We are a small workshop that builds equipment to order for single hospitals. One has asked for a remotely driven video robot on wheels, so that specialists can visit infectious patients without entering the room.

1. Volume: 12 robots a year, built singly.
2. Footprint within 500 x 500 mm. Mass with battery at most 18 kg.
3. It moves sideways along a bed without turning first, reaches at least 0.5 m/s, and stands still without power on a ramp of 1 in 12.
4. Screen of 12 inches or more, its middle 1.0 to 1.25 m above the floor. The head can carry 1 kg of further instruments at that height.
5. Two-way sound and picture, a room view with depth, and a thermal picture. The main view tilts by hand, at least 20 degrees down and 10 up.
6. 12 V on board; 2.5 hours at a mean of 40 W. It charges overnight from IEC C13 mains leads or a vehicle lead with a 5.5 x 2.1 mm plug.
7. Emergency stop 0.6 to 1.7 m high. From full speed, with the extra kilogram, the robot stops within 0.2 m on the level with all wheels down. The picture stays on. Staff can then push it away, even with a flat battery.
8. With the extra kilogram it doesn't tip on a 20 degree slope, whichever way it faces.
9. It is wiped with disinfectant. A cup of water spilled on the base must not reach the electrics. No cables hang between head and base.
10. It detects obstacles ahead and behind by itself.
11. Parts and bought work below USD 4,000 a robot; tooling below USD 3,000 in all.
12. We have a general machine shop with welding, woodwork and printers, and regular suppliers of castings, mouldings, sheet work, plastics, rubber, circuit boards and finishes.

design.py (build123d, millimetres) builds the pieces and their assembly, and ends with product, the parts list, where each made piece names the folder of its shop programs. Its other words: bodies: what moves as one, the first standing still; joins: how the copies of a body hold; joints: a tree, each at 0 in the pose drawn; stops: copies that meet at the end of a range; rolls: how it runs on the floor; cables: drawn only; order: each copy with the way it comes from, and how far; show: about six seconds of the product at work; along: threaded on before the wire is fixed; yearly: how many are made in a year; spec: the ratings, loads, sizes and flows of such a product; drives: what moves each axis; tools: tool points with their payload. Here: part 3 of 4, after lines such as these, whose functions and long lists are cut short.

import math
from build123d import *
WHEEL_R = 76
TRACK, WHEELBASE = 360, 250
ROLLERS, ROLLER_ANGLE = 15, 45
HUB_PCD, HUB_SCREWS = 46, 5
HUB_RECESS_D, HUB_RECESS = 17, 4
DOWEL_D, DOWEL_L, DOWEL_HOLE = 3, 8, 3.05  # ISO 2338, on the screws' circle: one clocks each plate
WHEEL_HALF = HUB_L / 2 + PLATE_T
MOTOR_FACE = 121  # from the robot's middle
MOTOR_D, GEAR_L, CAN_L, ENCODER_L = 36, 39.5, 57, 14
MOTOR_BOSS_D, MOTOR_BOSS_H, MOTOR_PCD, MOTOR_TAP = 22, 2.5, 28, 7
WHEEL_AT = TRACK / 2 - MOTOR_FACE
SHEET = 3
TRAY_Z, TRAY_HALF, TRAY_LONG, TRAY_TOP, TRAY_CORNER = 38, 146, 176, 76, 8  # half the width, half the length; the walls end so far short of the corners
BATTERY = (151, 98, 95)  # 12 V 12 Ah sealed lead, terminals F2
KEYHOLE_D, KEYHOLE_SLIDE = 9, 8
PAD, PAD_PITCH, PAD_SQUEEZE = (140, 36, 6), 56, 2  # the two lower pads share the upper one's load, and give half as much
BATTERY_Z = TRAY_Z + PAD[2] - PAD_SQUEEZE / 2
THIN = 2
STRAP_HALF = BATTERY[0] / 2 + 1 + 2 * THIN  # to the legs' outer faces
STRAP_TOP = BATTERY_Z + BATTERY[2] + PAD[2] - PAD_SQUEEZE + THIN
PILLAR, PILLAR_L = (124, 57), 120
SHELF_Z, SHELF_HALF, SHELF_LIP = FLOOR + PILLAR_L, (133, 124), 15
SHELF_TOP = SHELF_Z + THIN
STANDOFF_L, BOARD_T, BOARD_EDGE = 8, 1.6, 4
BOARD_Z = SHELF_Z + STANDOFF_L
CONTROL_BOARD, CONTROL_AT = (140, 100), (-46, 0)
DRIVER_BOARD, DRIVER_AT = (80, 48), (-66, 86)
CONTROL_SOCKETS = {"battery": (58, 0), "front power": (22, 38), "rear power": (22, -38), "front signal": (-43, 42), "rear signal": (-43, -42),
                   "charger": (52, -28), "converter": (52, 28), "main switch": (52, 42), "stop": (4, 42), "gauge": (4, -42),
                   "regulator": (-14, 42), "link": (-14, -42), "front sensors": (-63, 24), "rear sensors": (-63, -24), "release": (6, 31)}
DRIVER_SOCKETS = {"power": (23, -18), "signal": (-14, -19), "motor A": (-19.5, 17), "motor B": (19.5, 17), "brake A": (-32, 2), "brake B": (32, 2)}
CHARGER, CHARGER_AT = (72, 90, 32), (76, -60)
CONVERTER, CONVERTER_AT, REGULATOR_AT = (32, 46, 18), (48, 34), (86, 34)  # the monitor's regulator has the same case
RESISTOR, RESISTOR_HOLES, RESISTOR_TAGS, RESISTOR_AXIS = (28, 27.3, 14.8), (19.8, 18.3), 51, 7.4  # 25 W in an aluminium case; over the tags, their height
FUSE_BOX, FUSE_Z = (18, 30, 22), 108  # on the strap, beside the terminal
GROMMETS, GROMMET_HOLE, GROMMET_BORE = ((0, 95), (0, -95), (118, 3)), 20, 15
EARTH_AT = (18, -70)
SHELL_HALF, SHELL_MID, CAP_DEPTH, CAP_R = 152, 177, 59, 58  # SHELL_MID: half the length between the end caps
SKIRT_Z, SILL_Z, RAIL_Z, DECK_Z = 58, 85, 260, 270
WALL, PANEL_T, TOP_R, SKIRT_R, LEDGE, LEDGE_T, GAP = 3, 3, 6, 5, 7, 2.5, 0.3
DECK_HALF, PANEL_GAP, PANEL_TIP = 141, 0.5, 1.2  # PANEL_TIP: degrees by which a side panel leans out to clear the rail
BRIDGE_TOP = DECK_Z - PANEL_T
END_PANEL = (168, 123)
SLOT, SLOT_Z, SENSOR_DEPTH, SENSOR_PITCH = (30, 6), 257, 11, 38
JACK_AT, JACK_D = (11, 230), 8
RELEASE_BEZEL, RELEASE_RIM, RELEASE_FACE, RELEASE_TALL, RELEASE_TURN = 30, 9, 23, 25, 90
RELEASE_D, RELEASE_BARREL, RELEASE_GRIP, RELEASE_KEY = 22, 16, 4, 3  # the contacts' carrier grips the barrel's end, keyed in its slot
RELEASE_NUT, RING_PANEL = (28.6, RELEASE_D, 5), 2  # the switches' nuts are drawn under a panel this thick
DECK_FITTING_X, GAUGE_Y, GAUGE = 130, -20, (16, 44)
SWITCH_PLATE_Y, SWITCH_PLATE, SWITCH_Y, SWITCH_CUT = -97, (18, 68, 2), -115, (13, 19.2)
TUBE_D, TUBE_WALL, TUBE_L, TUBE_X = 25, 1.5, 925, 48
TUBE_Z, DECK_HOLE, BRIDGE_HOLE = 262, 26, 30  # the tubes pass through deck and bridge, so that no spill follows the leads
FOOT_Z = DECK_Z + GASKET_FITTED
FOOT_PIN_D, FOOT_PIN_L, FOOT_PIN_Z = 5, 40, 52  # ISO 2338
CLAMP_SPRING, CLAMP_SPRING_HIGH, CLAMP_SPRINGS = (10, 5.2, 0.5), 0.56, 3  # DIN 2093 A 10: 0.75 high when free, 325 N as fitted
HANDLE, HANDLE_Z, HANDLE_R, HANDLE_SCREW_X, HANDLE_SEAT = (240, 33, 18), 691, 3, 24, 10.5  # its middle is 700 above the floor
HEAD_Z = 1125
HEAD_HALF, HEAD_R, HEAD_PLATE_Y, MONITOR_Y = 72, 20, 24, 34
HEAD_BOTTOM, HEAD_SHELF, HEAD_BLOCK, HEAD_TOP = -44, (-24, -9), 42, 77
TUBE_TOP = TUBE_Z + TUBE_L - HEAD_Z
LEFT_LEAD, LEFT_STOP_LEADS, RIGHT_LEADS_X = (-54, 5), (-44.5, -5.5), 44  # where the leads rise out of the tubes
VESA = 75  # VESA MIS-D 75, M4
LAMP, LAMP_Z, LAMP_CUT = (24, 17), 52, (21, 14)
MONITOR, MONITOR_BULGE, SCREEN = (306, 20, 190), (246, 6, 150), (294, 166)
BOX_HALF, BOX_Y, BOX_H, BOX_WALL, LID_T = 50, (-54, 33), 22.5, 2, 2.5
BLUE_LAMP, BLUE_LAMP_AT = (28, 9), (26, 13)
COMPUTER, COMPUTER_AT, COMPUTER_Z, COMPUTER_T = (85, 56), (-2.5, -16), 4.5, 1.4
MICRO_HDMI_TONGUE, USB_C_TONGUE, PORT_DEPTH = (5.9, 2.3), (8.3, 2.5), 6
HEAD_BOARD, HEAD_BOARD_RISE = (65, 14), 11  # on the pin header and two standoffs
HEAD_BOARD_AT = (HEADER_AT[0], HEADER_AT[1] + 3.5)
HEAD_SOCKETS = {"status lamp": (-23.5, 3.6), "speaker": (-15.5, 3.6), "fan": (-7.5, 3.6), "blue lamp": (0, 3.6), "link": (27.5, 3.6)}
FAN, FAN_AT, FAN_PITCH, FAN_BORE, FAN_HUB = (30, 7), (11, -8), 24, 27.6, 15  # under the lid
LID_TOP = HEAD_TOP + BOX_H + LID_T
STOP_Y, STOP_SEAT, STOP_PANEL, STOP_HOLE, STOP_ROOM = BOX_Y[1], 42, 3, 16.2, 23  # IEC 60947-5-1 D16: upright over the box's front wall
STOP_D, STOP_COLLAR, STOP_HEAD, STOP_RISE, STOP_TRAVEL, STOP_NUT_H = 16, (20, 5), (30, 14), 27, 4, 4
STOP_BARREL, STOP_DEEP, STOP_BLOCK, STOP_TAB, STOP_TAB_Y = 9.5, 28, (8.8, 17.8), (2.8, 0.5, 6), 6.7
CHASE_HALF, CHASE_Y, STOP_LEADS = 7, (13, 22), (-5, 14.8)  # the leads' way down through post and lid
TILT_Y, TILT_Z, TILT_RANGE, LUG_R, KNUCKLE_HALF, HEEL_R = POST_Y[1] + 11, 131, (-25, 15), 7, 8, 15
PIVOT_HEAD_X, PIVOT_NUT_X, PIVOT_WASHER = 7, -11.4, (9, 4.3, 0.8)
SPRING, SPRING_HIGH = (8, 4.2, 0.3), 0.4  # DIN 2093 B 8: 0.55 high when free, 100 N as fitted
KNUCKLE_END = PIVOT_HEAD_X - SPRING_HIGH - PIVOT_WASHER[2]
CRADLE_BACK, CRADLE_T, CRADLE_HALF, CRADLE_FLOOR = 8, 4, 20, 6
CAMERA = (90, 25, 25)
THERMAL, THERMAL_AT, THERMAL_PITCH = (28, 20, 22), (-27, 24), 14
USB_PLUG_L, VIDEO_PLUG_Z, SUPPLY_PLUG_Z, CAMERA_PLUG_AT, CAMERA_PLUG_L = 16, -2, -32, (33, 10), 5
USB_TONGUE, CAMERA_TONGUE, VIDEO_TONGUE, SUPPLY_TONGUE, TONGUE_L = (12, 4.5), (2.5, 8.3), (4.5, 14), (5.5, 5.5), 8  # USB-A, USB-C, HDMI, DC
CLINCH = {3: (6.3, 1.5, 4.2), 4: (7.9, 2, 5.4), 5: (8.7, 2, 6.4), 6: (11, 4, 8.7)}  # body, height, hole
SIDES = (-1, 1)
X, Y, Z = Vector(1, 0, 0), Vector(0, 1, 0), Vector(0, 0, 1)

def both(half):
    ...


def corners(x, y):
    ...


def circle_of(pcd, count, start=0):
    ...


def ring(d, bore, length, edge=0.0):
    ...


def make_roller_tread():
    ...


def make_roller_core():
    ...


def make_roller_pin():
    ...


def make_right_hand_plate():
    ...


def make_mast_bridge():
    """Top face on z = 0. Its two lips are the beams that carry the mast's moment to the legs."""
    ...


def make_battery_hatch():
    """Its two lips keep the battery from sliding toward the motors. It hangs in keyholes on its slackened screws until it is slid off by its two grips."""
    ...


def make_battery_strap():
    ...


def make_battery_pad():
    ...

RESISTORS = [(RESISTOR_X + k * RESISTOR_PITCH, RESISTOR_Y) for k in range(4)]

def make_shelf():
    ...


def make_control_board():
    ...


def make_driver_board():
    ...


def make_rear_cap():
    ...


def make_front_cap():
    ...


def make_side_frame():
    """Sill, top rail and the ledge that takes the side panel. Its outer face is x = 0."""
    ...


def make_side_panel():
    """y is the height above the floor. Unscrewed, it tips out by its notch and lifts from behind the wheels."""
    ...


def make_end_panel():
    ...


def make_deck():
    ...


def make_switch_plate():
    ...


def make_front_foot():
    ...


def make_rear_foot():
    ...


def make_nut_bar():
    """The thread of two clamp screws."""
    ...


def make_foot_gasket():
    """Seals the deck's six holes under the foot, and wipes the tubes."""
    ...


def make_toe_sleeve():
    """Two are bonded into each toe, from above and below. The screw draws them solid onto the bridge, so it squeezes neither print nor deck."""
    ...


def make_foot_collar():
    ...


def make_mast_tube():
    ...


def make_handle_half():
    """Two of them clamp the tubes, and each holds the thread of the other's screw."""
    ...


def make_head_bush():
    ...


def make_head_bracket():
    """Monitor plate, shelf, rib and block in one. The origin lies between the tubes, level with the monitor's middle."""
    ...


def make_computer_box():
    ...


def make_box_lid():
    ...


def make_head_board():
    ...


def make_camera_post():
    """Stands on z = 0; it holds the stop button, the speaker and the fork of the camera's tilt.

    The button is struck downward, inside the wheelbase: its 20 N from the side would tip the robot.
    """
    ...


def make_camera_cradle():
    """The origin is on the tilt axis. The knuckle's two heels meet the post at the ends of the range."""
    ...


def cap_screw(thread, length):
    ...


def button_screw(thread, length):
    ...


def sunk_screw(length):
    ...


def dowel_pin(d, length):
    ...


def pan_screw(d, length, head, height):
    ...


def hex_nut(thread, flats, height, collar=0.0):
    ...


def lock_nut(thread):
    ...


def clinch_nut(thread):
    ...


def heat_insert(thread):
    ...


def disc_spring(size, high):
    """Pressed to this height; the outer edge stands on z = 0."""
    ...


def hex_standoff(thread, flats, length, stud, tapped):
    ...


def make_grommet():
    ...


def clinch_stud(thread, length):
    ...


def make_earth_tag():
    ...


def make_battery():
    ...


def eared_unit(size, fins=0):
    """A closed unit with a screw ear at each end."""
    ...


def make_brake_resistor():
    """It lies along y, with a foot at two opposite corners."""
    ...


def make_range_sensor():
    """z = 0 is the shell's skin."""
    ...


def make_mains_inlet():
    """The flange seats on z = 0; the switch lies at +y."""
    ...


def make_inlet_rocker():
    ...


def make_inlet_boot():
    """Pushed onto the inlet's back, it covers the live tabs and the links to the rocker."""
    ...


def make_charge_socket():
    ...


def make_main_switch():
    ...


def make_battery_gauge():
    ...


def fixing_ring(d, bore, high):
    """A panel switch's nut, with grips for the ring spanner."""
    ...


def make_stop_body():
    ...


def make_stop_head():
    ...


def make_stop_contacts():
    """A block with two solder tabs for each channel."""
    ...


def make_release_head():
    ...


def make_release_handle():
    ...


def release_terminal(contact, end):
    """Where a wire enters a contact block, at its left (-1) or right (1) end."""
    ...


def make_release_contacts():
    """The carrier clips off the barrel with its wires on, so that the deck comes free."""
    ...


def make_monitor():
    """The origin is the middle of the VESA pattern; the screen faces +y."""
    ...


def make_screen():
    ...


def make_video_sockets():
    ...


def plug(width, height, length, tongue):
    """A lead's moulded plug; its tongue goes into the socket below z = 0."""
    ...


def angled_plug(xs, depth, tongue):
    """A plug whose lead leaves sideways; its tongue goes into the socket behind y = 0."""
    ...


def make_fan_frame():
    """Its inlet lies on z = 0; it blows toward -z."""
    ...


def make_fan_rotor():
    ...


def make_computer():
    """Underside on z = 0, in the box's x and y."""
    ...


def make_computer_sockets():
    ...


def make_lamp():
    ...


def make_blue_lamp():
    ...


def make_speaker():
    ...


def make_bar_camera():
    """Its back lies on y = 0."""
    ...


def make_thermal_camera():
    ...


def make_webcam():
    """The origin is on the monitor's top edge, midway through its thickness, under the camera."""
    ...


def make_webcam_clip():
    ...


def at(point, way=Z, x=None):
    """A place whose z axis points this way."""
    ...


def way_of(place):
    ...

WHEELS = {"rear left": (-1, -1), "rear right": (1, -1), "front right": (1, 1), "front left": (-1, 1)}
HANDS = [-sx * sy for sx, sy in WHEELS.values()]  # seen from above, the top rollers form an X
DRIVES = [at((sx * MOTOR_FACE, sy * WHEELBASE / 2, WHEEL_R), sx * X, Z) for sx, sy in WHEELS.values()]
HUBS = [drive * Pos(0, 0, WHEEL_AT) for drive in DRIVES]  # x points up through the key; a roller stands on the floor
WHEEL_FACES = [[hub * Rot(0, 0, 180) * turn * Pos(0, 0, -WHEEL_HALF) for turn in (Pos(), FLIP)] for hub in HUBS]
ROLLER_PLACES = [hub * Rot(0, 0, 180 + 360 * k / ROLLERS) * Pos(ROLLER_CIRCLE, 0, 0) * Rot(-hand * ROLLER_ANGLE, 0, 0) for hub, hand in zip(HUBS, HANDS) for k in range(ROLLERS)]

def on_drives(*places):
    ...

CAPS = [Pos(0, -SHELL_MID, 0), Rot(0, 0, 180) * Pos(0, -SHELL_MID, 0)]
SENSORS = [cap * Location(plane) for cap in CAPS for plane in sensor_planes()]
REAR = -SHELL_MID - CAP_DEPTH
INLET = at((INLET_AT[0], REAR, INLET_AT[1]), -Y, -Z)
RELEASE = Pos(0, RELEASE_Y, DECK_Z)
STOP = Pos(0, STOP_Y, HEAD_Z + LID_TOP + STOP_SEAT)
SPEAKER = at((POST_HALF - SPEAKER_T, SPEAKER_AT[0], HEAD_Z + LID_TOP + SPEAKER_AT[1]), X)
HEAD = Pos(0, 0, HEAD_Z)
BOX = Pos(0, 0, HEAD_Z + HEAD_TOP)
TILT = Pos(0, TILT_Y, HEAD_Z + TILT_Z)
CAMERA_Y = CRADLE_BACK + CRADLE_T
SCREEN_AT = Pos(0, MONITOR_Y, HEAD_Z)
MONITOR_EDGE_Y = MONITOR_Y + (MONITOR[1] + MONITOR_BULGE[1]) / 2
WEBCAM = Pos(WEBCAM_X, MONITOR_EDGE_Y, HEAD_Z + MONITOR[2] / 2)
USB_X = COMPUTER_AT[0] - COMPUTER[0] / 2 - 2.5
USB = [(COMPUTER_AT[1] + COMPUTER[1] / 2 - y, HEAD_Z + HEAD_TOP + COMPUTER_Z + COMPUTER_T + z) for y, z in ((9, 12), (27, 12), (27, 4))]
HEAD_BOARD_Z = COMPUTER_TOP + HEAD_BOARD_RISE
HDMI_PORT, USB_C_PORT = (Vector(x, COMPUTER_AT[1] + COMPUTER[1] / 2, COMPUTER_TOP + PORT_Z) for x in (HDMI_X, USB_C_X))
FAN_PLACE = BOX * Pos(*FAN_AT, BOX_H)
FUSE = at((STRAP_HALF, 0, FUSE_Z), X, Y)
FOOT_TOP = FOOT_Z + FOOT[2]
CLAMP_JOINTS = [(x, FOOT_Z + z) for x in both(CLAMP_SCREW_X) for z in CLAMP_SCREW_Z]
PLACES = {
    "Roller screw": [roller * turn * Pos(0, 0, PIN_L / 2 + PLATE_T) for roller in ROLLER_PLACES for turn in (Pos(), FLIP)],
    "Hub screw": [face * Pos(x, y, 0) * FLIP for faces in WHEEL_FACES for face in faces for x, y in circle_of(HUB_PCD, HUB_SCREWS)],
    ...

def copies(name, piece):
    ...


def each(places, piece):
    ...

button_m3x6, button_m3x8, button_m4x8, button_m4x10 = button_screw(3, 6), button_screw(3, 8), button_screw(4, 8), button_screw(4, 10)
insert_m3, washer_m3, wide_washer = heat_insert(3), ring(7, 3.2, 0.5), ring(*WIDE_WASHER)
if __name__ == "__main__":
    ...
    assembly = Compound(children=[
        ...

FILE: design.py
        *each([face for faces, hand in zip(WHEEL_FACES, HANDS) if hand > 0 for face in faces], make_right_hand_plate()),  # Right hand plate
        *copies("Plate dowel", dowel_pin(DOWEL_D, DOWEL_L)),  # Plate dowel
        *copies("Hub screw", button_m4x8),  # Hub screw
        *each(on_drives(Pos(0, 0, WHEEL_AT + WHEEL_HALF - HUB_RECESS)), wide_washer),  # Axle washer
        *copies("Axle screw", button_screw(5, 12)),  # Axle screw
        *each(ROLLER_PLACES, make_roller_tread()),  # Roller tread
        *each(ROLLER_PLACES, make_roller_core()),  # Roller core
        *each(ROLLER_PLACES, make_roller_pin()),  # Roller pin
        *copies("Roller screw", button_m3x6),  # Roller screw
        Pos(0, 0, TRAY_Z - SHEET) * make_battery_hatch(),  # Battery hatch-1
        *copies("Hatch screw", button_m4x10),  # Hatch screw
        *copies("Strap nut", clinch_nut(4)),  # Strap nut
        *each([Pos(0, y, TRAY_Z) for y in both(PAD_PITCH / 2)] + [Pos(0, 0, STRAP_TOP - THIN - PAD[2])], make_battery_pad()),  # Battery pad
        Pos(0, 0, BATTERY_Z) * make_battery(),  # Battery-1
        Pos(0, 0, TRAY_Z) * make_battery_strap(),  # Battery strap-1
        *copies("Strap screw", button_m4x8),  # Strap screw
        FUSE * eared_unit(FUSE_BOX),  # Fuse holder-1
        *copies("Fuse stud", clinch_stud(3, 10)),  # Fuse stud
        *copies("Fuse nut", lock_nut(3)),  # Fuse nut
        *copies("Pillar", hex_standoff(4, 7, PILLAR_L, 8, 10)),  # Pillar
        Pos(0, 0, SHELF_Z) * make_shelf(),  # Shelf-1
        *copies("Shelf screw", button_m4x8),  # Shelf screw
        *copies("Standoff", ring(CLINCH[3][2], 3, STANDOFF_L)),  # Standoff
        *copies("Shelf nut", clinch_nut(3)),  # Shelf nut
        *copies("Grommet", make_grommet()),  # Grommet
        Pos(*EARTH_AT, SHELF_Z) * clinch_stud(4, 12),  # Earth stud-1
        Pos(*EARTH_AT, SHELF_TOP) * ring(8, 4.3, 0.5),  # Earth washer-1
        Pos(*EARTH_AT, SHELF_TOP + 0.5) * make_earth_tag(),  # Earth tag-1
        Pos(*EARTH_AT, SHELF_TOP + 1.3) * lock_nut(4),  # Earth nut-1
        Pos(*CONTROL_AT, BOARD_Z) * make_control_board(),  # Control board-1
        *each([at((DRIVER_AT[0], s * DRIVER_AT[1], BOARD_Z), Z, s * X) for s in SIDES], make_driver_board()),  # Driver board
        *copies("Board screw", button_m3x6),  # Board screw
        Pos(*CHARGER_AT, SHELF_TOP) * eared_unit(CHARGER, 9),  # Charger-1
        Pos(*CONVERTER_AT, SHELF_TOP) * eared_unit(CONVERTER, 5),  # Converter-1
        Pos(*REGULATOR_AT, SHELF_TOP) * eared_unit(CONVERTER, 5),  # Monitor regulator-1
        *copies("Unit screw", button_m3x6),  # Unit screw
        *copies("Brake resistor", make_brake_resistor()),  # Brake resistor
        *copies("Resistor screw", cap_screw(3, 6)),  # Resistor screw
        Pos(0, 0, BRIDGE_TOP) * make_mast_bridge(),  # Mast bridge-1
        *copies("Leg nut", clinch_nut(5)),  # Leg nut
        *copies("Mast nut", clinch_nut(6)),  # Mast nut
        *copies("Bridge screw", button_screw(5, 10)),  # Bridge screw
        CAPS[0] * make_rear_cap(),  # Rear cap-1
        CAPS[1] * make_front_cap(),  # Front cap-1
        *each([at((s * SHELL_HALF, 0, 0), Z, s * X) for s in SIDES], make_side_frame()),  # Side frame
        *each([at((s * (SHELL_HALF - PANEL_T), 0, 0), s * X, s * Y) for s in SIDES], make_side_panel()),  # Side panel
        *copies("Panel insert", insert_m3),  # Panel insert
        *copies("Panel washer", washer_m3),  # Panel washer
        *copies("Panel screw", button_m3x8),  # Panel screw
        *each([cap * at((0, PANEL_T - CAP_DEPTH, SILL_Z + END_PANEL[1] / 2), -Y, X) for cap in CAPS], make_end_panel()),  # End panel
        *copies("Cap insert", heat_insert(4)),  # Cap insert
        *copies("Cap screw", cap_screw(4, 12)),  # Cap screw
        *copies("Shell screw", button_m4x10),  # Shell screw
        *each(SENSORS, make_range_sensor()),  # Range sensor
        *copies("Sensor screw", pan_screw(2.2, 6.5, 4, 1.6)),  # Sensor screw
        INLET * make_mains_inlet(),  # Mains inlet-1
        INLET * make_inlet_rocker(),  # Inlet rocker-1
        INLET * make_inlet_boot(),  # Inlet boot-1
        at((JACK_AT[0], REAR, JACK_AT[1]), -Y) * make_charge_socket(),  # Charge socket-1
        at((JACK_AT[0], REAR + WALL, JACK_AT[1]), Y, Z) * hex_nut(JACK_D, 13, 4),  # Socket nut-1
        Pos(0, 0, BRIDGE_TOP) * make_deck(),  # Deck-1
        *copies("Deck insert", insert_m3),  # Deck insert
        *copies("Deck washer", washer_m3),  # Deck washer
        *copies("Deck screw", button_m3x8),  # Deck screw
        Pos(DECK_FITTING_X, GAUGE_Y, DECK_Z) * make_battery_gauge(),  # Battery gauge-1
        Pos(DECK_FITTING_X, SWITCH_PLATE_Y, DECK_Z) * make_switch_plate(),  # Switch plate-1
        Pos(DECK_FITTING_X, SWITCH_Y, DECK_Z + SWITCH_PLATE[2]) * make_main_switch(),  # Main switch-1
        RELEASE * make_release_head(),  # Brake release head-1
        RELEASE * make_release_handle(),  # Brake release handle-1
        RELEASE * Pos(0, 0, RING_PANEL - PANEL_T) * fixing_ring(*RELEASE_NUT),  # Brake release nut-1
        RELEASE * make_release_contacts(),  # Brake release contacts-1
        Pos(0, 0, DECK_Z) * make_foot_gasket(),  # Foot gasket-1
        Pos(0, 0, FOOT_Z) * make_front_foot(),  # Front foot-1
        Pos(0, 0, FOOT_Z) * make_rear_foot(),  # Rear foot-1
        *copies("Foot pin", dowel_pin(FOOT_PIN_D, FOOT_PIN_L)),  # Foot pin
        *copies("Clamp washer", wide_washer),  # Clamp washer
        *copies("Nut bar", make_nut_bar()),  # Nut bar
        *copies("Clamp spring", disc_spring(CLAMP_SPRING, CLAMP_SPRING_HIGH)),  # Clamp spring
        *copies("Clamp screw", cap_screw(5, 40)),  # Clamp screw
        *copies("Toe sleeve", make_toe_sleeve()),  # Toe sleeve
        *copies("Toe screw", cap_screw(6, 30)),  # Toe screw
        *each([Pos(x, 0, FOOT_TOP) for x in both(TUBE_X)], make_foot_collar()),  # Foot collar
        *copies("Collar insert", insert_m3),  # Collar insert
        *copies("Collar screw", button_m3x8),  # Collar screw
        *each([Pos(x, 0, TUBE_Z) for x in both(TUBE_X)], make_mast_tube()),  # Mast tube
        *each([Pos(0, 0, HANDLE_Z) * Rot(0, 0, turn) for turn in (0, 180)], make_handle_half()),  # Handle half
        *copies("Handle screw", cap_screw(5, 20)),  # Handle screw
        HEAD * make_head_bracket(),  # Head bracket-1
        *copies("Head bush", make_head_bush()),  # Head bush
        *copies("Instrument insert", heat_insert(4)),  # Instrument insert
        *copies("Cross bolt", cap_screw(5, 40)),  # Cross bolt
        *copies("Cross nut", lock_nut(5)),  # Cross nut
        at((0, TUBE_X - HEAD_HALF, HEAD_Z + LAMP_Z), -Y, X) * make_lamp(),  # Status lamp-1
        SCREEN_AT * make_monitor(),  # Monitor-1
        SCREEN_AT * make_screen(),  # Screen-1
        SCREEN_AT * make_video_sockets(),  # Video sockets-1
        *copies("VESA screw", button_screw(4, 16)),  # VESA screw
        at((-MONITOR[0] / 2, MONITOR_EDGE_Y, HEAD_Z + VIDEO_PLUG_Z), -X, Y) * plug(9, 18, 10, VIDEO_TONGUE),  # Video plug-1
        at((-MONITOR[0] / 2, MONITOR_EDGE_Y, HEAD_Z + SUPPLY_PLUG_Z), -X, Y) * plug(10, 28, 10, SUPPLY_TONGUE),  # Supply plug-1
        BOX * make_computer_box(),  # Computer box-1
        *copies("Box insert", insert_m3),  # Box insert
        *copies("Box screw", sunk_screw(6)),  # Box screw
        BOX * Pos(0, 0, COMPUTER_Z) * make_computer(),  # Computer-1

        BOX * Pos(0, 0, COMPUTER_Z) * make_computer_sockets(),  # Computer sockets-1
        *copies("Computer insert", heat_insert(2.5)),  # Computer insert
        *copies("Computer screw", button_screw(2.5, 5)),  # Computer screw
        *copies("Head standoff", hex_standoff(2.5, 4, HEAD_BOARD_RISE, 5, 6)),  # Head standoff
        Pos(*HEAD_BOARD_AT, HEAD_BOARD_Z) * make_head_board(),  # Head board-1
        Pos(HDMI_PORT) * angled_plug((-16, 5.5), 10, MICRO_HDMI_TONGUE),  # Computer video plug-1
        Pos(USB_C_PORT) * angled_plug((-6, 7.5), 11, USB_C_TONGUE),  # Computer supply plug-1
        *copies("USB plug", plug(15, 7.5, USB_PLUG_L, USB_TONGUE)),  # USB plug
        BOX * at((BLUE_LAMP_AT[0], BOX_Y[0] + BOX_WALL, BLUE_LAMP_AT[1]), -Y, X) * make_blue_lamp(),  # Blue lamp-1
        BOX * Pos(0, 0, BOX_H) * make_box_lid(),  # Box lid-1
        FAN_PLACE * make_fan_frame(),  # Fan frame-1
        FAN_PLACE * make_fan_rotor(),  # Fan rotor-1
        *copies("Fan screw", sunk_screw(12)),  # Fan screw
        *copies("Fan nut", hex_nut(3, 5.5, 1.5)),  # Fan nut
        *copies("Lid insert", insert_m3),  # Lid insert
        *copies("Lid screw", sunk_screw(8)),  # Lid screw
        HEAD * Pos(0, 0, LID_TOP) * make_camera_post(),  # Camera post-1
        *copies("Post insert", insert_m3),  # Post insert
        *copies("Post screw", button_screw(3, 12)),  # Post screw
        SPEAKER * make_speaker(),  # Speaker-1
        STOP * make_stop_body(),  # Stop button body-1
        STOP * make_stop_head(),  # Stop button head-1
        STOP * Pos(0, 0, RING_PANEL - STOP_PANEL) * fixing_ring(STOP_COLLAR[0], STOP_D, STOP_NUT_H),  # Stop button nut-1
        STOP * make_stop_contacts(),  # Stop button contacts-1
        TILT * make_camera_cradle(),  # Camera cradle-1
        TILT * at((KNUCKLE_END, 0, 0), X) * ring(*PIVOT_WASHER),  # Pivot washer-1
        TILT * at((PIVOT_HEAD_X - SPRING_HIGH, 0, 0), X) * disc_spring(SPRING, SPRING_HIGH),  # Disc spring-1
        TILT * at((PIVOT_HEAD_X, 0, 0), X) * cap_screw(4, 25),  # Pivot screw-1
        TILT * at((PIVOT_NUT_X, 0, 0), -X, Y) * lock_nut(4),  # Pivot nut-1
        TILT * Pos(0, CAMERA_Y, 0) * make_bar_camera(),  # Bar camera-1
        TILT * at((0, CAMERA_Y + CAMERA[1] / 2, -CAMERA[2] / 2 - CRADLE_FLOOR), -Z) * button_screw(6.35, 11),  # Tripod screw-1
        TILT * Pos(CAMERA_PLUG_AT[0], CAMERA_Y + CAMERA_PLUG_AT[1], CAMERA[2] / 2) * plug(8, 12, CAMERA_PLUG_L, CAMERA_TONGUE),  # Camera plug-1
        TILT * Pos(THERMAL_AT[0], CAMERA_Y, THERMAL_AT[1]) * make_thermal_camera(),  # Thermal camera-1
        *copies("Thermal screw", button_m3x8),  # Thermal screw
        WEBCAM * make_webcam(),  # Webcam-1
        WEBCAM * make_webcam_clip(),  # Webcam clip-1
    ])


# ---------------------------------------------------------------- product


def named(name, numbers=None):
    return [f"{name}-{n}" for n in numbers or range(1, len(PLACES[name]) + 1)]


def nth(name, k, count):
    """The k-th set of so many copies."""
    return named(name, range(k * count + 1, (k + 1) * count + 1))


def xyz(v):
    return [round(c, 4) for c in v]


def put(what, way=None, travel=30):
    step = {"put": [what] if isinstance(what, str) else list(what)}
    return step if way is None else {**step, "from": xyz(way), "travel": travel}


def drive_in(name, numbers=None, travel=20):
    """Screws, nuts or inserts go in along their own axes; those that are parallel share a step."""
    ways = {}
    for copy in named(name, numbers):
        ways.setdefault(tuple(xyz(way_of(PLACES[name][int(copy.rpartition("-")[2]) - 1]))), []).append(copy)
    return [put(group, way, travel) for way, group in ways.items()]


def span(k, count):
    return range(k * count + 1, (k + 1) * count + 1)


def made(name, material, finish):
    return {name: {"folder": name.lower().replace(" ", "_"), "material": material, "finish": finish}}


def standard(code, *names, finish="zinc steel"):
    return {name: {"bought": code, "finish": finish} for name in names}


def unit(name, sold_as, material, finish, grams, **more):
    return {name: {"bought": sold_as, "material": material, "finish": finish, "grams": grams, **more}}


def thread(d, pitch, start, way, length, male=False):
    return {"male": male, "d": d, "pitch": pitch, "from": xyz(start), "to": xyz(Vector(start) + way * length)}


SHEET_ALLOY, BAR_ALLOY = "aluminium 5052-H32", "aluminium 6061-T6"
WHITE, BLACK = "#e9e9e6 plastic", "black plastic"
GREY_PAINT, WHITE_PAINT, BLACK_PAINT = "#85888a paint", "#e9e9e6 paint", "black paint"
GEARMOTOR = "planetary gear motor 36 mm, 12 V 2 A, 100:1, 80 rpm, 2 N m, back-driving torque over 0.3 N m, Hall encoder"
STOP_BUTTON = "emergency stop button 16 mm, 30 mm head, twist release, 2 NC"
RELEASE_UNIT = "panel selector switch 22 mm, 2 positions, maintained, 5 NC, 10 A"
INLET_UNIT = "mains entry module, IEC C14 with 2 A fuse and red two-pole rocker, 250 V, snap-in"
MONITOR_UNIT = "13.3 inch HDMI monitor, 12 V 10 W, VESA 75"
COMPUTER_UNIT = "Raspberry Pi 4 single-board computer with Wi-Fi and heat sink, 5 V 7 W"
WASHER_UNIT = "large or penny washer ISO7093 M5, 15 x 1, zinc steel"
FAN_UNIT = "fan 30 x 30 x 7, 5 V 0.6 W"
WEBCAM_UNIT = "USB webcam with microphone and monitor clip, 5 V 1 W"

pieces = {
    **made("Tray", SHEET_ALLOY, "aluminium"), **made("Mast bridge", SHEET_ALLOY, "aluminium"), **made("Shelf", SHEET_ALLOY, "aluminium"),
    **made("Nut bar", "mild steel S235", "zinc steel"), **made("Battery hatch", SHEET_ALLOY, "aluminium"),
    **made("Battery strap", SHEET_ALLOY, "black paint"), **made("Battery pad", "foam", "black foam"),
    **made("Motor bracket", "mild steel S235", "zinc steel"), **made("Bearing housing", BAR_ALLOY, "aluminium"), **made("Bearing cap", SHEET_ALLOY, "aluminium"),
    **made("Stub axle", "stainless steel 303", "stainless steel"), **made("Inner spacer", BAR_ALLOY, "aluminium"), **made("Outer spacer", BAR_ALLOY, "aluminium"),
    **made("Hub spacer", BAR_ALLOY, "aluminium"), **made("Foot gasket", "foam", "black foam"),
    **made("Wheel hub", BAR_ALLOY, "aluminium"), **made("Left hand plate", SHEET_ALLOY, "aluminium"), **made("Right hand plate", SHEET_ALLOY, "aluminium"),
    **made("Roller tread", "rubber NR", "black rubber"), **made("Roller core", "PA6", BLACK), **made("Roller pin", "stainless steel 303", "stainless steel"),
    **made("Control board", "FR4", "green plastic"), **made("Driver board", "FR4", "green plastic"), **made("Head board", "FR4", "green plastic"),
    **made("Rear cap", "PA12", GREY_PAINT), **made("Front cap", "PA12", GREY_PAINT), **made("Side frame", "PA12", GREY_PAINT),
    **made("Side panel", "PETG", WHITE), **made("End panel", "PETG", WHITE), **made("Deck", "PETG", "#d9dbdc plastic"), **made("Switch plate", "PETG", BLACK),
    **made("Front foot", "PETG", BLACK), **made("Rear foot", "PETG", BLACK), **made("Foot collar", SHEET_ALLOY, "polished aluminium"),
    **made("Handle half", BAR_ALLOY, "aluminium"),
    **made("Mast tube", BAR_ALLOY, "polished aluminium"), **made("Head bush", BAR_ALLOY, "aluminium"), **made("Toe sleeve", BAR_ALLOY, "aluminium"),
    **made("Head bracket", "PA12", WHITE_PAINT), **made("Computer box", "PA12", WHITE_PAINT), **made("Box lid", "PA12", WHITE_PAINT),
    **made("Camera post", "PA12", BLACK_PAINT), **made("Camera cradle", "PA12", BLACK_PAINT),
    **unit("Gearhead", GEARMOTOR, "steel and zinc", "steel", 182, threads=[thread(3, 0.5, (x, y, 0), -Z, MOTOR_TAP) for x, y in circle_of(MOTOR_PCD, 4, 45)]),
    **unit("Motor", GEARMOTOR, "zinc steel", "grey zinc steel", 215), **unit("Encoder", GEARMOTOR, "pa6", BLACK, 15), **unit("Motor shaft", GEARMOTOR, "steel C45", "steel", 11),
    **standard("BEARING 6801", "Bearing outer ring", "Bearing inner ring", finish="steel"),
    **unit("Key", "parallel key DIN6885 A 4 x 4 x 20, steel C45", "steel C45", "bright steel", 2.4),
    **unit("Axle washer", WASHER_UNIT, "mild steel", "zinc steel", 1.2), **unit("Clamp washer", WASHER_UNIT, "mild steel", "zinc steel", 1.2),
    **unit("Pillar", "male-female hexagon standoff M4 x 120 + 8, 7 across flats, aluminium", "aluminium", "aluminium", 14,
           threads=[thread(4, 0.7, (0, 0, 0), -Z, 8, True), thread(4, 0.7, (0, 0, PILLAR_L), -Z, 10)]),
    **unit("Head standoff", "male-female hexagon standoff M2.5 x 11 + 5, 4 across flats, brass", "brass", "brass", 1.2,
           threads=[thread(2.5, 0.45, (0, 0, 0), -Z, 5, True), thread(2.5, 0.45, (0, 0, HEAD_BOARD_RISE), -Z, 6)]),
    **unit("Grommet", "rubber grommet for a 20 mm hole, 20 x 15, 2 mm panel", "rubber", "black rubber", 2, flexible=True),
    **unit("Earth tag", "crimp ring terminal M4, 1.5-2.5 mm2", "copper, tinned", "tin", 0.8),
    **unit("Earth washer", "serrated lock washer DIN 6798 A M4, 4.3 x 8 x 0.5", "spring steel", "zinc steel", 0.1),
    **unit("Battery", "sealed lead-acid battery 12 V 12 Ah, 151 x 98 x 95", "ABS and lead", "#2a2a2c plastic", 3600),
    **unit("Charger", "enclosed three-stage lead-acid charger, 100-240 V or 11-24 V DC to 14.7 V 3 A, 45 W, drive-inhibit contact", "aluminium", "aluminium", 230),
    **unit("Converter", "potted step-down converter 9-18 V to 5.2 V 5 A, current-limited", "aluminium", "aluminium", 50),
    **unit("Monitor regulator", "potted buck-boost converter 9-18 V to 12 V 2 A, within 2%, current-limited", "aluminium", "aluminium", 50),
    **unit("Brake resistor", "aluminium-housed wirewound resistor 39 ohm 25 W, 5%, chassis mount", "aluminium", "aluminium", 14),
    **unit("Fuse holder", "blade fuse holder with cover and 15 A fuse, 32 V", "pa6", BLACK, 18),
    **unit("Range sensor", "time-of-flight range sensor module, I2C with address links, 3.3 V 20 mA", "PC and FR4", BLACK, 4),
    **unit("Mains inlet", INLET_UNIT, "pa6", BLACK, 27), **unit("Inlet rocker", INLET_UNIT, "pc", "red plastic", 1.5),
    **unit("Inlet boot", "insulating rubber boot for the mains entry module, flame-retardant", "rubber", "black rubber", 14, flexible=True),
    **standard("JACK 5.5x2.1", "Charge socket", finish=BLACK), **standard("ISO4035 M8x1", "Socket nut"),
    **unit("Main switch", "snap-in rocker switch KCD1, on-off, 12 V 10 A", "pa66", BLACK, 4),
    **unit("Battery gauge", "LED bar battery gauge 12 V, self-adhesive bezel", "ABS", BLACK, 6),
    **unit("Stop button body", STOP_BUTTON, "pa6", BLACK, 5, threads=[thread(STOP_D, 1, (0, 0, -0.5), -Z, STOP_BARREL - 0.5, True)]),
    **unit("Stop button head", STOP_BUTTON, "pa6", "red plastic", 6), **unit("Stop button contacts", STOP_BUTTON, "pa6", "grey plastic", 5),
    **unit("Stop button nut", STOP_BUTTON, "pa6", "grey plastic", 1.5, threads=[thread(STOP_D, 1, (0, 0, -RING_PANEL), -Z, STOP_NUT_H)]),
    **unit("Brake release head", RELEASE_UNIT, "pa6", BLACK, 12, threads=[thread(RELEASE_D, 1.5, (0, 0, -RING_PANEL), -Z, RELEASE_BARREL - RING_PANEL, True)]),
    **unit("Brake release handle", RELEASE_UNIT, "pa6", BLACK, 7), **unit("Brake release contacts", RELEASE_UNIT, "pa6", "grey plastic", 64),
    **unit("Brake release nut", RELEASE_UNIT, "pa6", "grey plastic", 2.5, threads=[thread(RELEASE_D, 1.5, (0, 0, -RING_PANEL), -Z, RELEASE_NUT[2])]),
    **unit("Monitor", MONITOR_UNIT, "ABS", "#17181a plastic", 520, threads=[thread(4, 0.7, (x, 0, z), Y, 8) for x, z in corners(VESA / 2, VESA / 2)]),
    **unit("Screen", MONITOR_UNIT, "glass", "#1d2f45 plastic", 140), **unit("Video sockets", MONITOR_UNIT, "brass", "nickel", 10),
    **unit("Video plug", "HDMI plug of the video lead", "PVC", BLACK, 6), **unit("Supply plug", "angled DC plug of the monitor's lead, 12 V", "PVC", WHITE, 5),
    **unit("USB plug", "USB-A plug of a camera lead", "PVC", BLACK, 4), **unit("Camera plug", "USB-C plug of the camera lead", "PVC", BLACK, 2),
    **unit("Computer video plug", "angled micro-HDMI plug of the video lead", "PVC", BLACK, 3),
    **unit("Computer supply plug", "angled USB-C plug of the computer's supply lead, 5 V", "PVC", BLACK, 2),
    **unit("Fan frame", FAN_UNIT, "PBT", BLACK, 4), **unit("Fan rotor", FAN_UNIT, "PBT", BLACK, 2),
    **unit("Computer", COMPUTER_UNIT, "FR4", "green plastic", 16), **unit("Computer sockets", COMPUTER_UNIT, "steel", "nickel", 34),
    **unit("Status lamp", "rectangular LED indicator lamp 24 x 17, orange, 5 V 20 mA", "pc", "#ff5a14 plastic", 5),
    **unit("Blue lamp", "LED light bar 28 x 9, blue, 3.3 V 10 mA", "pc", "#7f92ff plastic", 2),
    **unit("Speaker", "loudspeaker 24 mm with I2S amplifier, 5 V 2 W", "steel", BLACK, 9),
    **unit("Bar camera", "USB depth and colour camera 90 x 25 x 25, 5 V 2 W", "aluminium", BLACK, 72,
           threads=[thread(6.35, 1.27, (0, CAMERA[1] / 2, -CAMERA[2] / 2), Z, 6)]),
    **unit("Thermal camera", "USB thermal camera module, 5 V 0.5 W", "aluminium", BLACK, 22, threads=[thread(3, 0.5, (x, 0, 0), Y, 6) for x in both(THERMAL_PITCH / 2)]),
    **unit("Webcam", WEBCAM_UNIT, "ABS", BLACK, 45), **unit("Webcam clip", WEBCAM_UNIT, "ABS", BLACK, 12),
    **unit("Tripod screw", "button head screw 1/4-20 UNC x 7/16", "steel", "blackened steel", 4, threads=[thread(6.35, 1.27, (0, 0, 0), -Z, 11, True)]),
    **standard("ISO7380 M2.5x5", "Computer screw"),
    **standard("ISO7380 M3x6", "Roller screw", "Board screw", "Unit screw"), **standard("ISO7380 M3x12", "Post screw"), **standard("ISO10642 M3x6", "Box screw"),
    **standard("ISO7380 M3x8", "Collar screw", "Deck screw", "Panel screw"), **standard("ISO7380 M3x8", "Thermal screw", finish="blackened steel"),
    **standard("ISO7380 M4x8", "Hub screw", "Flange screw", "Strap screw", "Shelf screw"), **standard("ISO7380 M4x10", "Shell screw", "Hatch screw"),
    **standard("ISO7380 M4x16", "VESA screw"), **standard("ISO7380 M5x10", "Bridge screw"), **standard("ISO7380 M5x12", "Axle screw"),
    **standard("ISO4762 M3x6", "Resistor screw"), **standard("ISO4762 M3x35", "Motor screw"), **standard("ISO4762 M4x10", "Bracket screw"), **standard("ISO4762 M4x12", "Cap screw"),
    **standard("ISO4762 M4x25", "Pivot screw", finish="blackened steel"), **standard("ISO4762 M5x40", "Clamp screw", finish="blackened steel"),
    **standard("ISO4762 M5x20", "Handle screw"), **standard("ISO4762 M5x40", "Cross bolt"), **standard("ISO4762 M6x30", "Toe screw", finish="blackened steel"),
    **standard("ISO10642 M3x8", "Lid screw"), **standard("ISO10642 M3x12", "Fan screw"), **standard("TAPPING 2.2x6.5", "Sensor screw"),
    **standard("ISO2338 3x8", "Plate dowel", finish="steel"), **standard("ISO2338 5x40", "Foot pin", finish="steel"),
    **standard("ISO4035 M3", "Fan nut"), **standard("ISO10511 M3", "Fuse nut"), **standard("ISO10511 M4", "Pivot nut", "Earth nut"), **standard("ISO7040 M5", "Cross nut"),
    **standard("ISO7089 M3", "Deck washer", "Panel washer"), **standard("ISO7089 M4", "Pivot washer"),
    **unit("Disc spring", "disc spring DIN 2093 B, 8 x 4.2 x 0.3, 118 N", "spring steel", "blackened steel", 0.09, flexible=True),
    **unit("Clamp spring", "disc spring DIN 2093 A, 10 x 5.2 x 0.5, 325 N", "spring steel", "blackened steel", 0.22, flexible=True),
    **standard("CLINCH M3", "Shelf nut"), **standard("CLINCH M4", "Tray nut", "Strap nut"), **standard("CLINCH M5", "Leg nut"), **standard("CLINCH M6", "Mast nut"),
    **standard("STANDOFF M3x8", "Standoff"), **standard("STUD M3x10", "Fuse stud"), **standard("STUD M4x12", "Earth stud"),
    **standard("INSERT M2.5x4", "Computer insert", finish="brass"), **standard("INSERT M3x4", "Deck insert", "Panel insert", "Collar insert", "Box insert", "Lid insert", "Post insert", finish="brass"),
    **standard("INSERT M4x6", "Cap insert", "Instrument insert", finish="brass"),
}

bodies, joints, drives, joins, drive_steps, wheel_steps, tyres = {"base": ["Tray-1"]}, [], [], [], [], [], []
for k, (corner, drive, hand) in enumerate(zip(WHEELS, DRIVES, HANDS)):
    wheel, out, n = f"{corner} wheel", way_of(drive), k + 1
    plates = nth("Right hand plate" if hand > 0 else "Left hand plate", HANDS[:k].count(hand), 2)
    inner_rings, outer_rings, dowels = nth("Bearing inner ring", k, 2), nth("Bearing outer ring", k, 2), nth("Plate dowel", k, 2)
    bodies[wheel] = [f"{name}-{n}" for name in ("Wheel hub", "Stub axle", "Motor shaft", "Inner spacer", "Hub spacer", "Key", "Axle washer", "Axle screw")]
    bodies[wheel] += plates + inner_rings + dowels + nth("Hub screw", k, 2 * HUB_SCREWS) + nth("Roller pin", k, ROLLERS) + nth("Roller screw", k, 2 * ROLLERS)
    joints.append({"name": wheel, "type": "hinge", "on": "base", "moves": wheel, "at": xyz(HUBS[k].position), "axis": [-1, 0, 0]})
    # 1 N m an ampere, and the driver holds the winding to 1.8 A: one axle then pushes with 47 N, and it takes 71 N to lift the other.
    drives.append({"joint": wheel, "by": [f"Gearhead-{n}", f"Motor shaft-{n}"], "rated": 1.5, "peak": 1.8, "speed": 480, "brake": False})
    joins += [[dowel, f"Wheel hub-{n}", "press"] for dowel in dowels]
    tyres.append([wheel, *nth("Roller tread", k, ROLLERS)])
    drive_steps += [
        {"group": f"{corner} drive", "steps": [
            put(f"Bearing housing-{n}"), put([inner_rings[0], outer_rings[0]], out), put(f"Inner spacer-{n}", out), put(f"Outer spacer-{n}", out),
            put([inner_rings[1], outer_rings[1]], out), put(f"Stub axle-{n}", -out, 90),
            put([f"{name}-{n}" for name in ("Gearhead", "Motor", "Encoder", "Motor shaft")], -out), put(f"Bearing cap-{n}", out, 60),
            *drive_in("Motor screw", span(k, 4), 45), put(f"Motor bracket-{n}", out, 110), *drive_in("Flange screw", span(k, 4))]},
        put(f"@{corner} drive", Z, 80), *drive_in("Bracket screw", span(k, 4), 70)]
    # The outer plate lies loose on its spigot and dowel while the rollers go in, and is screwed down last
    steps = [put(f"Wheel hub-{n}"), *drive_in("Plate dowel", span(k, 2)), put(plates[0], -out), *drive_in("Hub screw", span(2 * k, HUB_SCREWS)), put(plates[1], out)]
    for r in span(k, ROLLERS):
        roller, place = f"{corner} roller {r - k * ROLLERS}", ROLLER_PLACES[r - 1]
        bodies[roller] = [f"Roller core-{r}", f"Roller tread-{r}"]
        joints.append({"name": roller, "type": "hinge", "on": wheel, "moves": roller, "at": xyz(place.position), "axis": xyz(way_of(place))})
        joins.append([f"Roller tread-{r}", f"Roller core-{r}", "overmould"])
        steps += [{"group": roller, "steps": [put(f"Roller core-{r}"), put(f"Roller tread-{r}", way_of(place), 50), put(f"Roller pin-{r}", way_of(place), 50)]},
                  put(f"@{roller}", Plane(place).x_dir, 25), *drive_in("Roller screw", span(r - 1, 2), 12)]
    steps += drive_in("Hub screw", span(2 * k + 1, HUB_SCREWS))
    wheel_steps += [put(f"Hub spacer-{n}", out, 55), put(f"Key-{n}", Z, 10), {"group": wheel, "steps": steps}, put(f"@{wheel}", out, 60),
                    put(f"Axle washer-{n}", out), *drive_in("Axle screw", [n])]

bodies["camera"] = ["Camera cradle-1", "Bar camera-1", "Tripod screw-1", "Camera plug-1", "Thermal camera-1", *named("Thermal screw")]
bodies["stop button"], bodies["brake release"], bodies["fan"] = ["Stop button head-1"], ["Brake release handle-1"], ["Fan rotor-1"]
joints += [
    {"name": "camera tilt", "type": "hinge", "on": "base", "moves": "camera", "at": xyz(TILT.position), "axis": [1, 0, 0], "range": list(TILT_RANGE),
     "holds_by": ["Camera post-1", "Camera cradle-1"]},  # 0.2 N m of friction, set by the pivot screw
    {"name": "stop button", "type": "slide", "on": "base", "moves": "stop button", "at": xyz(STOP.position), "axis": [0, 0, -1], "range": [0, STOP_TRAVEL]},
    {"name": "brake release", "type": "hinge", "on": "base", "moves": "brake release", "at": xyz(RELEASE.position), "axis": [0, 0, 1], "range": [0, RELEASE_TURN]},
    {"name": "fan", "type": "hinge", "on": "base", "moves": "fan", "at": xyz(FAN_PLACE.position), "axis": [0, 0, 1]},
]

for name, hosts in (("Tray nut", ["Tray-1"]), ("Strap nut", ["Battery hatch-1"]), ("Panel insert", ["Side frame-1", "Side frame-2"]),
                    ("Leg nut", ["Mast bridge-1"]), ("Mast nut", ["Mast bridge-1"]), ("Shelf nut", ["Shelf-1"]), ("Standoff", ["Shelf-1"]),
                    ("Cap insert", ["Rear cap-1", "Front cap-1"]), ("Deck insert", ["Side frame-1", "Side frame-2"]),
                    ("Collar insert", ["Rear foot-1", "Front foot-1"] * 2), ("Box insert", ["Head bracket-1"]), ("Computer insert", ["Computer box-1"]),
                    ("Lid insert", ["Computer box-1"]), ("Post insert", ["Camera post-1"]), ("Instrument insert", ["Head bracket-1"]), ("Fuse stud", ["Battery strap-1"])):
    joins += [[copy, hosts[k * len(hosts) // len(PLACES[name])], "press"] for k, copy in enumerate(named(name))]
joins += [
    ["Earth stud-1", "Shelf-1", "press"], *[[grommet, "Shelf-1", "snap"] for grommet in named("Grommet")],
    ["Battery pad-1", "Battery hatch-1", "glue"], ["Battery pad-2", "Battery hatch-1", "glue"], ["Battery pad-3", "Battery strap-1", "glue"],
    ["End panel-1", "Rear cap-1", "glue"], ["End panel-2", "Front cap-1", "glue"],
    ["Inlet boot-1", "Mains inlet-1", "press"],
    ["Mains inlet-1", "Rear cap-1", "snap"], ["Switch plate-1", "Deck-1", "glue"], ["Main switch-1", "Switch plate-1", "snap"], ["Battery gauge-1", "Deck-1", "glue"],
    *[[f"Mast tube-{n}", half, "clamp"] for n in (1, 2) for half in ("Front foot-1", "Rear foot-1", "Handle half-1", "Handle half-2")],
    *[[sleeve, foot, "glue"] for sleeve, foot in zip(named("Toe sleeve"), ["Rear foot-1", "Front foot-1"] * 4)],
    *[[bush, "Head bracket-1", "glue"] for bush in named("Head bush")],  # the glue cures with two lengths of mast tube through them
    ["Status lamp-1", "Head bracket-1", "glue"], ["Blue lamp-1", "Computer box-1", "glue"], ["Speaker-1", "Camera post-1", "glue"], ["Webcam clip-1", "Monitor-1", "clamp"],
    ["Computer sockets-1", "Computer-1", "solder"],
    *[[copy, "Computer sockets-1", "press"] for copy in [*named("USB plug"), "Computer video plug-1", "Computer supply plug-1"]],
    ["Video plug-1", "Monitor-1", "press"], ["Supply plug-1", "Monitor-1", "press"], ["Camera plug-1", "Bar camera-1", "press"],
]

# Every screw of the wheels and their drives goes in with medium thread locker, which isn't listed as a join
# Silicone fills the gaps along the deck's sides once the deck is screwed down
# The foot's clamp screws get thread locker too, and are tightened one turn past snug: their disc springs then press with 325 N each, and follow
# the print as it creeps. The moment that tips the robot pries the upper pair with 360 N. The pins, not the clamp, carry the base when it is lifted by the mast.
# Service: the side panels come off with the wheels on, for fuses, plugs and the caps' screws; the shelf slides out once the rear cap is off;
# a drive comes out sideways once that side's wheels and frame are off. Mast and deck stay on for all of this. For the battery, the fuse is pulled,
# the plug in its leads' loop parted and the robot laid on its back; the hatch's screws are slackened, and the pack is slid off them by its grips.
order = [
    put("Tray-1"), *drive_in("Tray nut", travel=8), *drive_steps,
    {"group": "battery", "steps": [
        put("Battery hatch-1"), *drive_in("Strap nut"), put(["Battery pad-1", "Battery pad-2"], Z), put("Battery-1", Z, 40),
        {"group": "strap", "steps": [put("Battery strap-1"), put(named("Fuse stud"), -X), put("Battery pad-3", -Z, 110)]},
        put("@strap", Z, 115), *drive_in("Strap screw", travel=110), put("Fuse holder-1", X), *drive_in("Fuse nut")]},
    *drive_in("Hatch screw"), {"put": ["@battery"], "path": [[-KEYHOLE_SLIDE, 0, 0], [0, 0, -150]]},
    *drive_in("Pillar", travel=110),
    {"group": "electronics", "steps": [
        put("Shelf-1"), put(named("Standoff") + ["Earth stud-1"], -Z), *drive_in("Shelf nut"), *drive_in("Grommet"),
        put(["Control board-1", "Driver board-1", "Driver board-2"], Z), *drive_in("Board screw"),
        put(["Charger-1", "Converter-1", "Monitor regulator-1"], Z, 40), *drive_in("Unit screw", travel=40), *drive_in("Brake resistor"), *drive_in("Resistor screw"),
        put("Earth washer-1", Z), put("Earth tag-1", Z), put("Earth nut-1", Z)]},
    put("@electronics", Z), *drive_in("Shelf screw"),
    {"group": "bridge", "steps": [put("Mast bridge-1"), *drive_in("Leg nut"), *drive_in("Mast nut")]},
    put("@bridge", Z, 170), *drive_in("Bridge screw"),
    *[{"group": end, "steps": [
        put(f"{end.capitalize()}-1"), *drive_in("Cap insert", span(k, 4)), put(f"End panel-{k + 1}", SIDES[k] * Y),
        *[put(f"Range sensor-{n}", -way_of(SENSORS[n - 1]), 15) for n in span(k, 3)], *drive_in("Sensor screw", span(k, 6), 10),
        *([] if k else [put(["Mains inlet-1", "Inlet rocker-1"], -Y, 40), put("Charge socket-1", -Y), put("Socket nut-1", Y), put("Inlet boot-1", Y, 40)])]} for k, end in enumerate(("rear cap", "front cap"))],
    {"group": "shell", "steps": [
        put("@rear cap"), put(["Side frame-1", "Side frame-2"], Y), put("@front cap", Y), *drive_in("Cap screw"), *drive_in("Deck insert"), *drive_in("Panel insert")]},
    put("@shell", Z, 220), *drive_in("Shell screw"),
    {"group": "deck", "steps": [
        put("Deck-1"), put(["Switch plate-1", "Battery gauge-1"], Z), put("Main switch-1", Z), put(["Brake release head-1", "Brake release handle-1"], Z),
        put("Brake release nut-1", -Z), put("Brake release contacts-1", -Z)]},
    put("@deck", Z, 70), *drive_in("Deck washer"), *drive_in("Deck screw"),
    {"group": "mast", "steps": [
        put("Rear foot-1"), put(named("Nut bar"), -Z, 100),
        *[{"group": f"tube {n}", "steps": [put(f"Mast tube-{n}"), put(f"Foot pin-{n}", X, 45)]} for n in (1, 2)], put("@tube 1", Y), put("@tube 2", Y),
        put("Front foot-1", Y), *drive_in("Clamp washer"), *[put(nth("Clamp spring", k, len(CLAMP_JOINTS)), Y) for k in range(CLAMP_SPRINGS)], *drive_in("Clamp screw", travel=50),
        put(nth("Toe sleeve", 0, 4), Z, 60), put(nth("Toe sleeve", 1, 4), -Z),
        *drive_in("Collar insert"), put(["Foot collar-1", "Foot collar-2"], Z, TUBE_L), *drive_in("Collar screw"),
        put("Handle half-1", Y), put("Handle half-2", -Y), *drive_in("Handle screw", travel=30)]},
    put("Foot gasket-1", Z), put("@mast", Z), *drive_in("Toe screw", travel=60),
    {"group": "head", "steps": [
        put("Head bracket-1"), *drive_in("Box insert"), *drive_in("Instrument insert"), put(named("Cross nut"), Z, 35), put("Status lamp-1", -Y),
        put(["Monitor-1", "Screen-1", "Video sockets-1"], Y), *drive_in("VESA screw", travel=60),
        *[{"put": named("Head bush", numbers), "path": [[0, 0, rise], [0, -45, 0]]} for numbers, rise in (((1, 4), -10), ((2, 5), 10), ((3, 6), -10))]]},
    put("@head", Z, 120), *drive_in("Cross bolt", travel=50),
    put("Computer box-1", Z), *drive_in("Box screw", travel=30), *drive_in("Computer insert", travel=30), *drive_in("Lid insert"),
    {"put": ["Blue lamp-1"], "path": [[0, 4, 0], [0, 0, 30]]},
    {"put": ["Computer-1", "Computer sockets-1"], "from": [0, 0, 1], "travel": 30}, *drive_in("Computer screw", (1, 2), 30), *drive_in("Head standoff", travel=30),
    put("Head board-1", Z), *drive_in("Computer screw", (3, 4), 30), *drive_in("USB plug"),
    {"put": ["Computer video plug-1", "Computer supply plug-1"], "path": [[0, PORT_DEPTH + 0.5, 0], [0, 0, 30]]},
    {"group": "camera", "steps": [
        put("Camera cradle-1"), put("Bar camera-1", Y), put("Tripod screw-1", -Z), put("Thermal camera-1", Y), *drive_in("Thermal screw"), put("Camera plug-1", Z)]},
    {"group": "lid", "steps": [
        put("Camera post-1"), *drive_in("Post insert"), put(["Stop button body-1", "Stop button head-1"], Z, 40), put("Stop button nut-1", -Z, 45),
        put("Stop button contacts-1", -Z, 45), put("Speaker-1", X), put("Box lid-1", -Z), *drive_in("Post screw"),
        put(["Fan frame-1", "Fan rotor-1"], -Z), *drive_in("Fan screw"), *drive_in("Fan nut"),
        put("@camera", Y), put("Pivot washer-1", Z, 45), put("Disc spring-1", Z, 45), put("Pivot nut-1", -X), put("Pivot screw-1", X, 45)]},
    put("@lid", Z), *drive_in("Lid screw", travel=10),
    put(["Video plug-1", "Supply plug-1"], -X), put(["Webcam-1", "Webcam clip-1"], Z),
    *wheel_steps,
    *[{**put(f"Side panel-{n}", Vector(s * math.tan(math.radians(PANEL_TIP)), 0, 1), 200), "turn": {"at": [s * SHELL_HALF, 0, SILL_Z], "axis": [0, s, 0], "angle": PANEL_TIP}}
      for n, s in enumerate(SIDES, 1)],
    *drive_in("Panel washer", travel=60), *drive_in("Panel screw", travel=60),
]


def lead(d, finish, *points, first="base"):
    """A cable along straight runs between these points, bent at a little over three diameters."""
    line = [Vector(p) for p in points]
    ways = [(b - a).normalized() for a, b in zip(line, line[1:])]
    through = [(line[0], ways[0])]
    for corner, before, after in zip(line[1:], ways, ways[1:]):
        reach = 3.2 * d * math.tan(math.radians(before.get_angle(after)) / 2)
        through += [(corner - before * reach, before), (corner + after * reach, after)]
    through.append((line[-1], ways[-1]))
    return {"d": d, "finish": f"{finish} rubber", "through": [[first if k == 0 else "base", xyz(p), xyz(way)] for k, (p, way) in enumerate(through)]}


def arch(d, finish, a, b, top):
    return lead(d, finish, a, (a.X, a.Y, top), (b.X, b.Y, top), b)


def control(socket):
    return Vector(*CONTROL_AT, BOARD_Z + BOARD_T) + Vector(CONTROL_SOCKETS[socket])


def driver(end, socket):
    return Vector(DRIVER_AT[0], end * DRIVER_AT[1], BOARD_Z + BOARD_T) + Vector(DRIVER_SOCKETS[socket]) * end


def head_socket(name):
    return Vector(*HEAD_BOARD_AT, HEAD_BOARD_Z + BOARD_T + 1.5) + Vector(HEAD_SOCKETS[name])


def from_ahead(socket):
    return socket + 12 * Y, socket


def down_to(socket, top):
    return (socket.X, socket.Y, top), socket


def wheel_socket(kind, sx, sy):
    return driver(sy, f"{kind} A" if sx * sy < 0 else f"{kind} B")


def motor_lead(sx, sy):
    socket, y = wheel_socket("motor", sx, sy), sy * WHEELBASE / 2
    x = sx * (MOTOR_FACE - GEAR_L - CAN_L - ENCODER_L + 4)
    up_y = sy * GROMMETS[0][1]  # through the shelf's grommet
    return lead(4, "grey", (x, y, WHEEL_R + MOTOR_D / 2 - 1), (x, y, 112), (sx * 3, up_y, 142), (sx * 3, up_y, 200 + 4 * sx), *down_to(socket, 200 + 4 * sx))


def to_release(start, contact, end, top=None):
    """Straight up, to the terminal's height unless another is given, forward, and sideways into a terminal of the brake release."""
    terminal = RELEASE.position + release_terminal(contact, end)
    return (start.X, start.Y, top or terminal.Z), (start.X, terminal.Y, terminal.Z), terminal


def brake_loop(corner, k, height):
    """Driver board, resistor, the release's contact, and back to the board."""
    (sx, sy), resistor = WHEELS[corner], Vector(*RESISTORS[k], SHELF_TOP + RESISTOR_AXIS)
    near, far = (resistor + s * (RESISTOR_TAGS / 2 - 1) * Y for s in SIDES)
    out, back = (wheel_socket("brake", sx, sy) + s * sy * 1.25 * Y for s in SIDES)
    return [lead(1.6, "orange", out, (out.X, out.Y, height), (out.X, near.Y, height), *down_to(near, height)),
            lead(1.6, "orange", far, *to_release(far, corner, 1, 190)), lead(1.6, "orange", back, *to_release(back, corner, -1))]


def interlock_wire(end):
    pin, riser = control("release") + 1.25 * end * X, Vector(27 * end, control("release").Y, 190 - 1.5 * end)
    return lead(1.3, "yellow", pin, (pin.X, pin.Y, riser.Z), riser, *to_release(riser, "interlock", end))


def stop_wire(channel, end):
    """From the control board up the left tube and through box, lid and post to one tab of the stop button."""
    shift = Vector(0.8 * channel, 0.8 * end)
    tab = STOP.position + (channel * STOP_BLOCK[0] / 2, end * STOP_TAB_Y, -STOP_DEEP - STOP_TAB[2] + 1)
    (x, y, _), (up_x, up_y, _), trough = shift + LEFT_STOP_LEADS, shift + STOP_LEADS, HEAD_Z + TUBE_TOP + 7 - shift.X
    return lead(1.3, "yellow", *up_the_mast(control("stop") + (2.5 * channel + 1.25 * end) * X, x, y, trough), (up_x, up_y, trough), (up_x, up_y, tab.Z - 2.5 * end - 2.5), tab)


def sensor_run(n, side, length):
    """A sensor's socket, and a point straight behind it."""
    return [(SENSORS[n] * Pos(8 * side, -1, -SENSOR_DEPTH - 6 - back)).position for back in (0, length)]


def up_the_mast(start, x, y, top):
    """Straight through a tube, clear of its edges and of the cross bolt."""
    return start, (start.X, start.Y, 203), (x, y, 245), (x, y, top)


def service_loop(y, side):
    """Slack beside the battery, then up through the shelf to the control board."""
    riser = RISER + 3 * side * Y
    return ((FUSE_X, y, 60), (RISER.X, y, 60), (RISER.X, y, 112), riser + 135 * Z, riser + 203 * Z, *down_to(control("battery") + 3.6 * side * Y, 203))


def to_usb(n, reach, top):
    y, z = USB[n]
    return (USB_X - reach, y, top), (USB_X - reach, y, z), (USB_X - USB_PLUG_L, y, z)


TERMINAL_X, TERMINAL_Z = BATTERY[0] / 2 - 2, BATTERY_Z + BATTERY[2] + 4.6
RISER = Vector(GROMMETS[2])
FUSE_X = STRAP_HALF + FUSE_BOX[2] / 2
CONVERTER_TOP, REGULATOR_TOP = (Vector(*place, SHELF_TOP + CONVERTER[2]) for place in (CONVERTER_AT, REGULATOR_AT))
CHARGER_TOP, TABS_Y = SHELF_TOP + CHARGER[2], REAR + 32
BOX_Z = HEAD_Z + HEAD_TOP
FAN_SIDE = Vector(FAN_AT[0] + FAN[0] / 2, FAN_AT[1], head_socket("fan").Z)
CAMERA_PLUG_TOP = Vector(CAMERA_PLUG_AT[0], TILT_Y + CAMERA_Y + CAMERA_PLUG_AT[1], HEAD_Z + TILT_Z + CAMERA[2] / 2 + CAMERA_PLUG_L)

THERMAL_BACK = Vector(THERMAL_AT[0], TILT_Y + CAMERA_Y, HEAD_Z + TILT_Z + THERMAL_AT[1])
MONITOR_LEFT, SPEAKER_BACK = -MONITOR[0] / 2, SPEAKER.position - 5.5 * Y

# Supply rails
#   Mains, 100 to 240 V, 0.5 A, only while charging: inlet, its fuse and its red rocker under one boot, double-insulated wires, charger. Earth goes to
#     a stud of its own on the shelf, and by the pillars to tray and bridge. 0 V is tied to the shelf at one plated hole of the control board.
#   Charge, 14.7 V 3 A: the charger, fed by the mains or by the round socket (11 to 24 V), lies on the battery through a 5 A fuse on the control board.
#     Its inhibit contact makes the controller keep the relays open.
#   Battery, 12 V 12 Ah: 15 A fuse on the strap, 60 mm from the terminal; XT60 plug in the loop; control board (2.5 mm2).
#   Motor rail, 12 V 7.2 A peak: precharged through 220 ohms, then closed by the relay on the control board; XT30 leads (1.5 mm2); two driver boards,
#     each with a 5 A fuse and a suppressor. A diode gives braking current back to the battery when the relay is open.
#   Stop circuit, 12 V 0.1 A, two channels, four wires up the left tube: one contact of the button on top of the head feeds that relay's coil, the other
#     the relays on the driver boards, which part the motors from their bridges and lay them on the brake loops. Each channel returns through a switch
#     of the hardware watchdog. The controller reads both channels and the motor rail, so it finds a welded contact, and it stops when its accelerometer
#     tilts 8 degrees. Video stays on.
#   Brake loops, one a motor, 0.28 A at full speed: driver board, a 39 ohm 25 W resistor on the shelf, one contact of the brake release (0.5 mm2).
#     The resistors limit the braking, so that all four wheels stay down in a stop from full speed with the rated payload on the head.
#     The release on the deck opens all four without any supply. Its fifth contact feeds both channels of the stop circuit, so the robot can't drive
#   Logic rail, 10.8 to 14.7 V, 3 A: 5 A fuse, main switch, a cut-out that opens at 10.8 V and closes at 11.9 V; it feeds converter, the monitor's
#     regulator, gauge, stop circuit and controller.
#   Monitor, 12 V 0.85 A: buck-boost regulator, left tube (0.5 mm2, 0.1 V lost); 11.7 to 12.2 V at the monitor, from a flat battery to the charger's voltage.
#   5.2 V 5 A: converter, right tube (0.75 mm2, 0.16 V lost), the computer's USB-C socket; from there cameras (USB), and by the head board's 1.1 A fuse
#     speaker, fan and lamps. 3.3 V 0.2 A: control board, for encoders, range sensors and accelerometer.
# Each motor has one bridge, which holds its winding to 1.8 A and shuts down on a short, and one six-core lead that also carries its encoder.
# The encoders reach the controller by the twelve-core signal leads, the range sensors by two I2C chains, the computer by the serial link in the right tube.
# Most leads have two or more cores and end in a keyed plug, those at battery and inlet in insulated receptacles. The lower plugs of the mast's leads are
# under 6 mm thick, and pass cross bolt and pin. The stop button's wires have a plug and a loop in the head's trough, so that the lid comes off.
# Cable ties anchor the leads at the shelf's grommets and the computer box's vents.
# Cores, these plugs and the ties aren't drawn
cables = [
    # Battery and fuse
    lead(3.5, "red", (TERMINAL_X, 35, TERMINAL_Z), (FUSE_X, 35, TERMINAL_Z), (FUSE_X, 35, FUSE_Z + 8), (FUSE_X, FUSE_BOX[0] / 2, FUSE_Z + 8)),
    lead(3.5, "red", (FUSE_X, FUSE_BOX[0] / 2, FUSE_Z - 8), (FUSE_X, 40, FUSE_Z - 8), *service_loop(40, 1)),
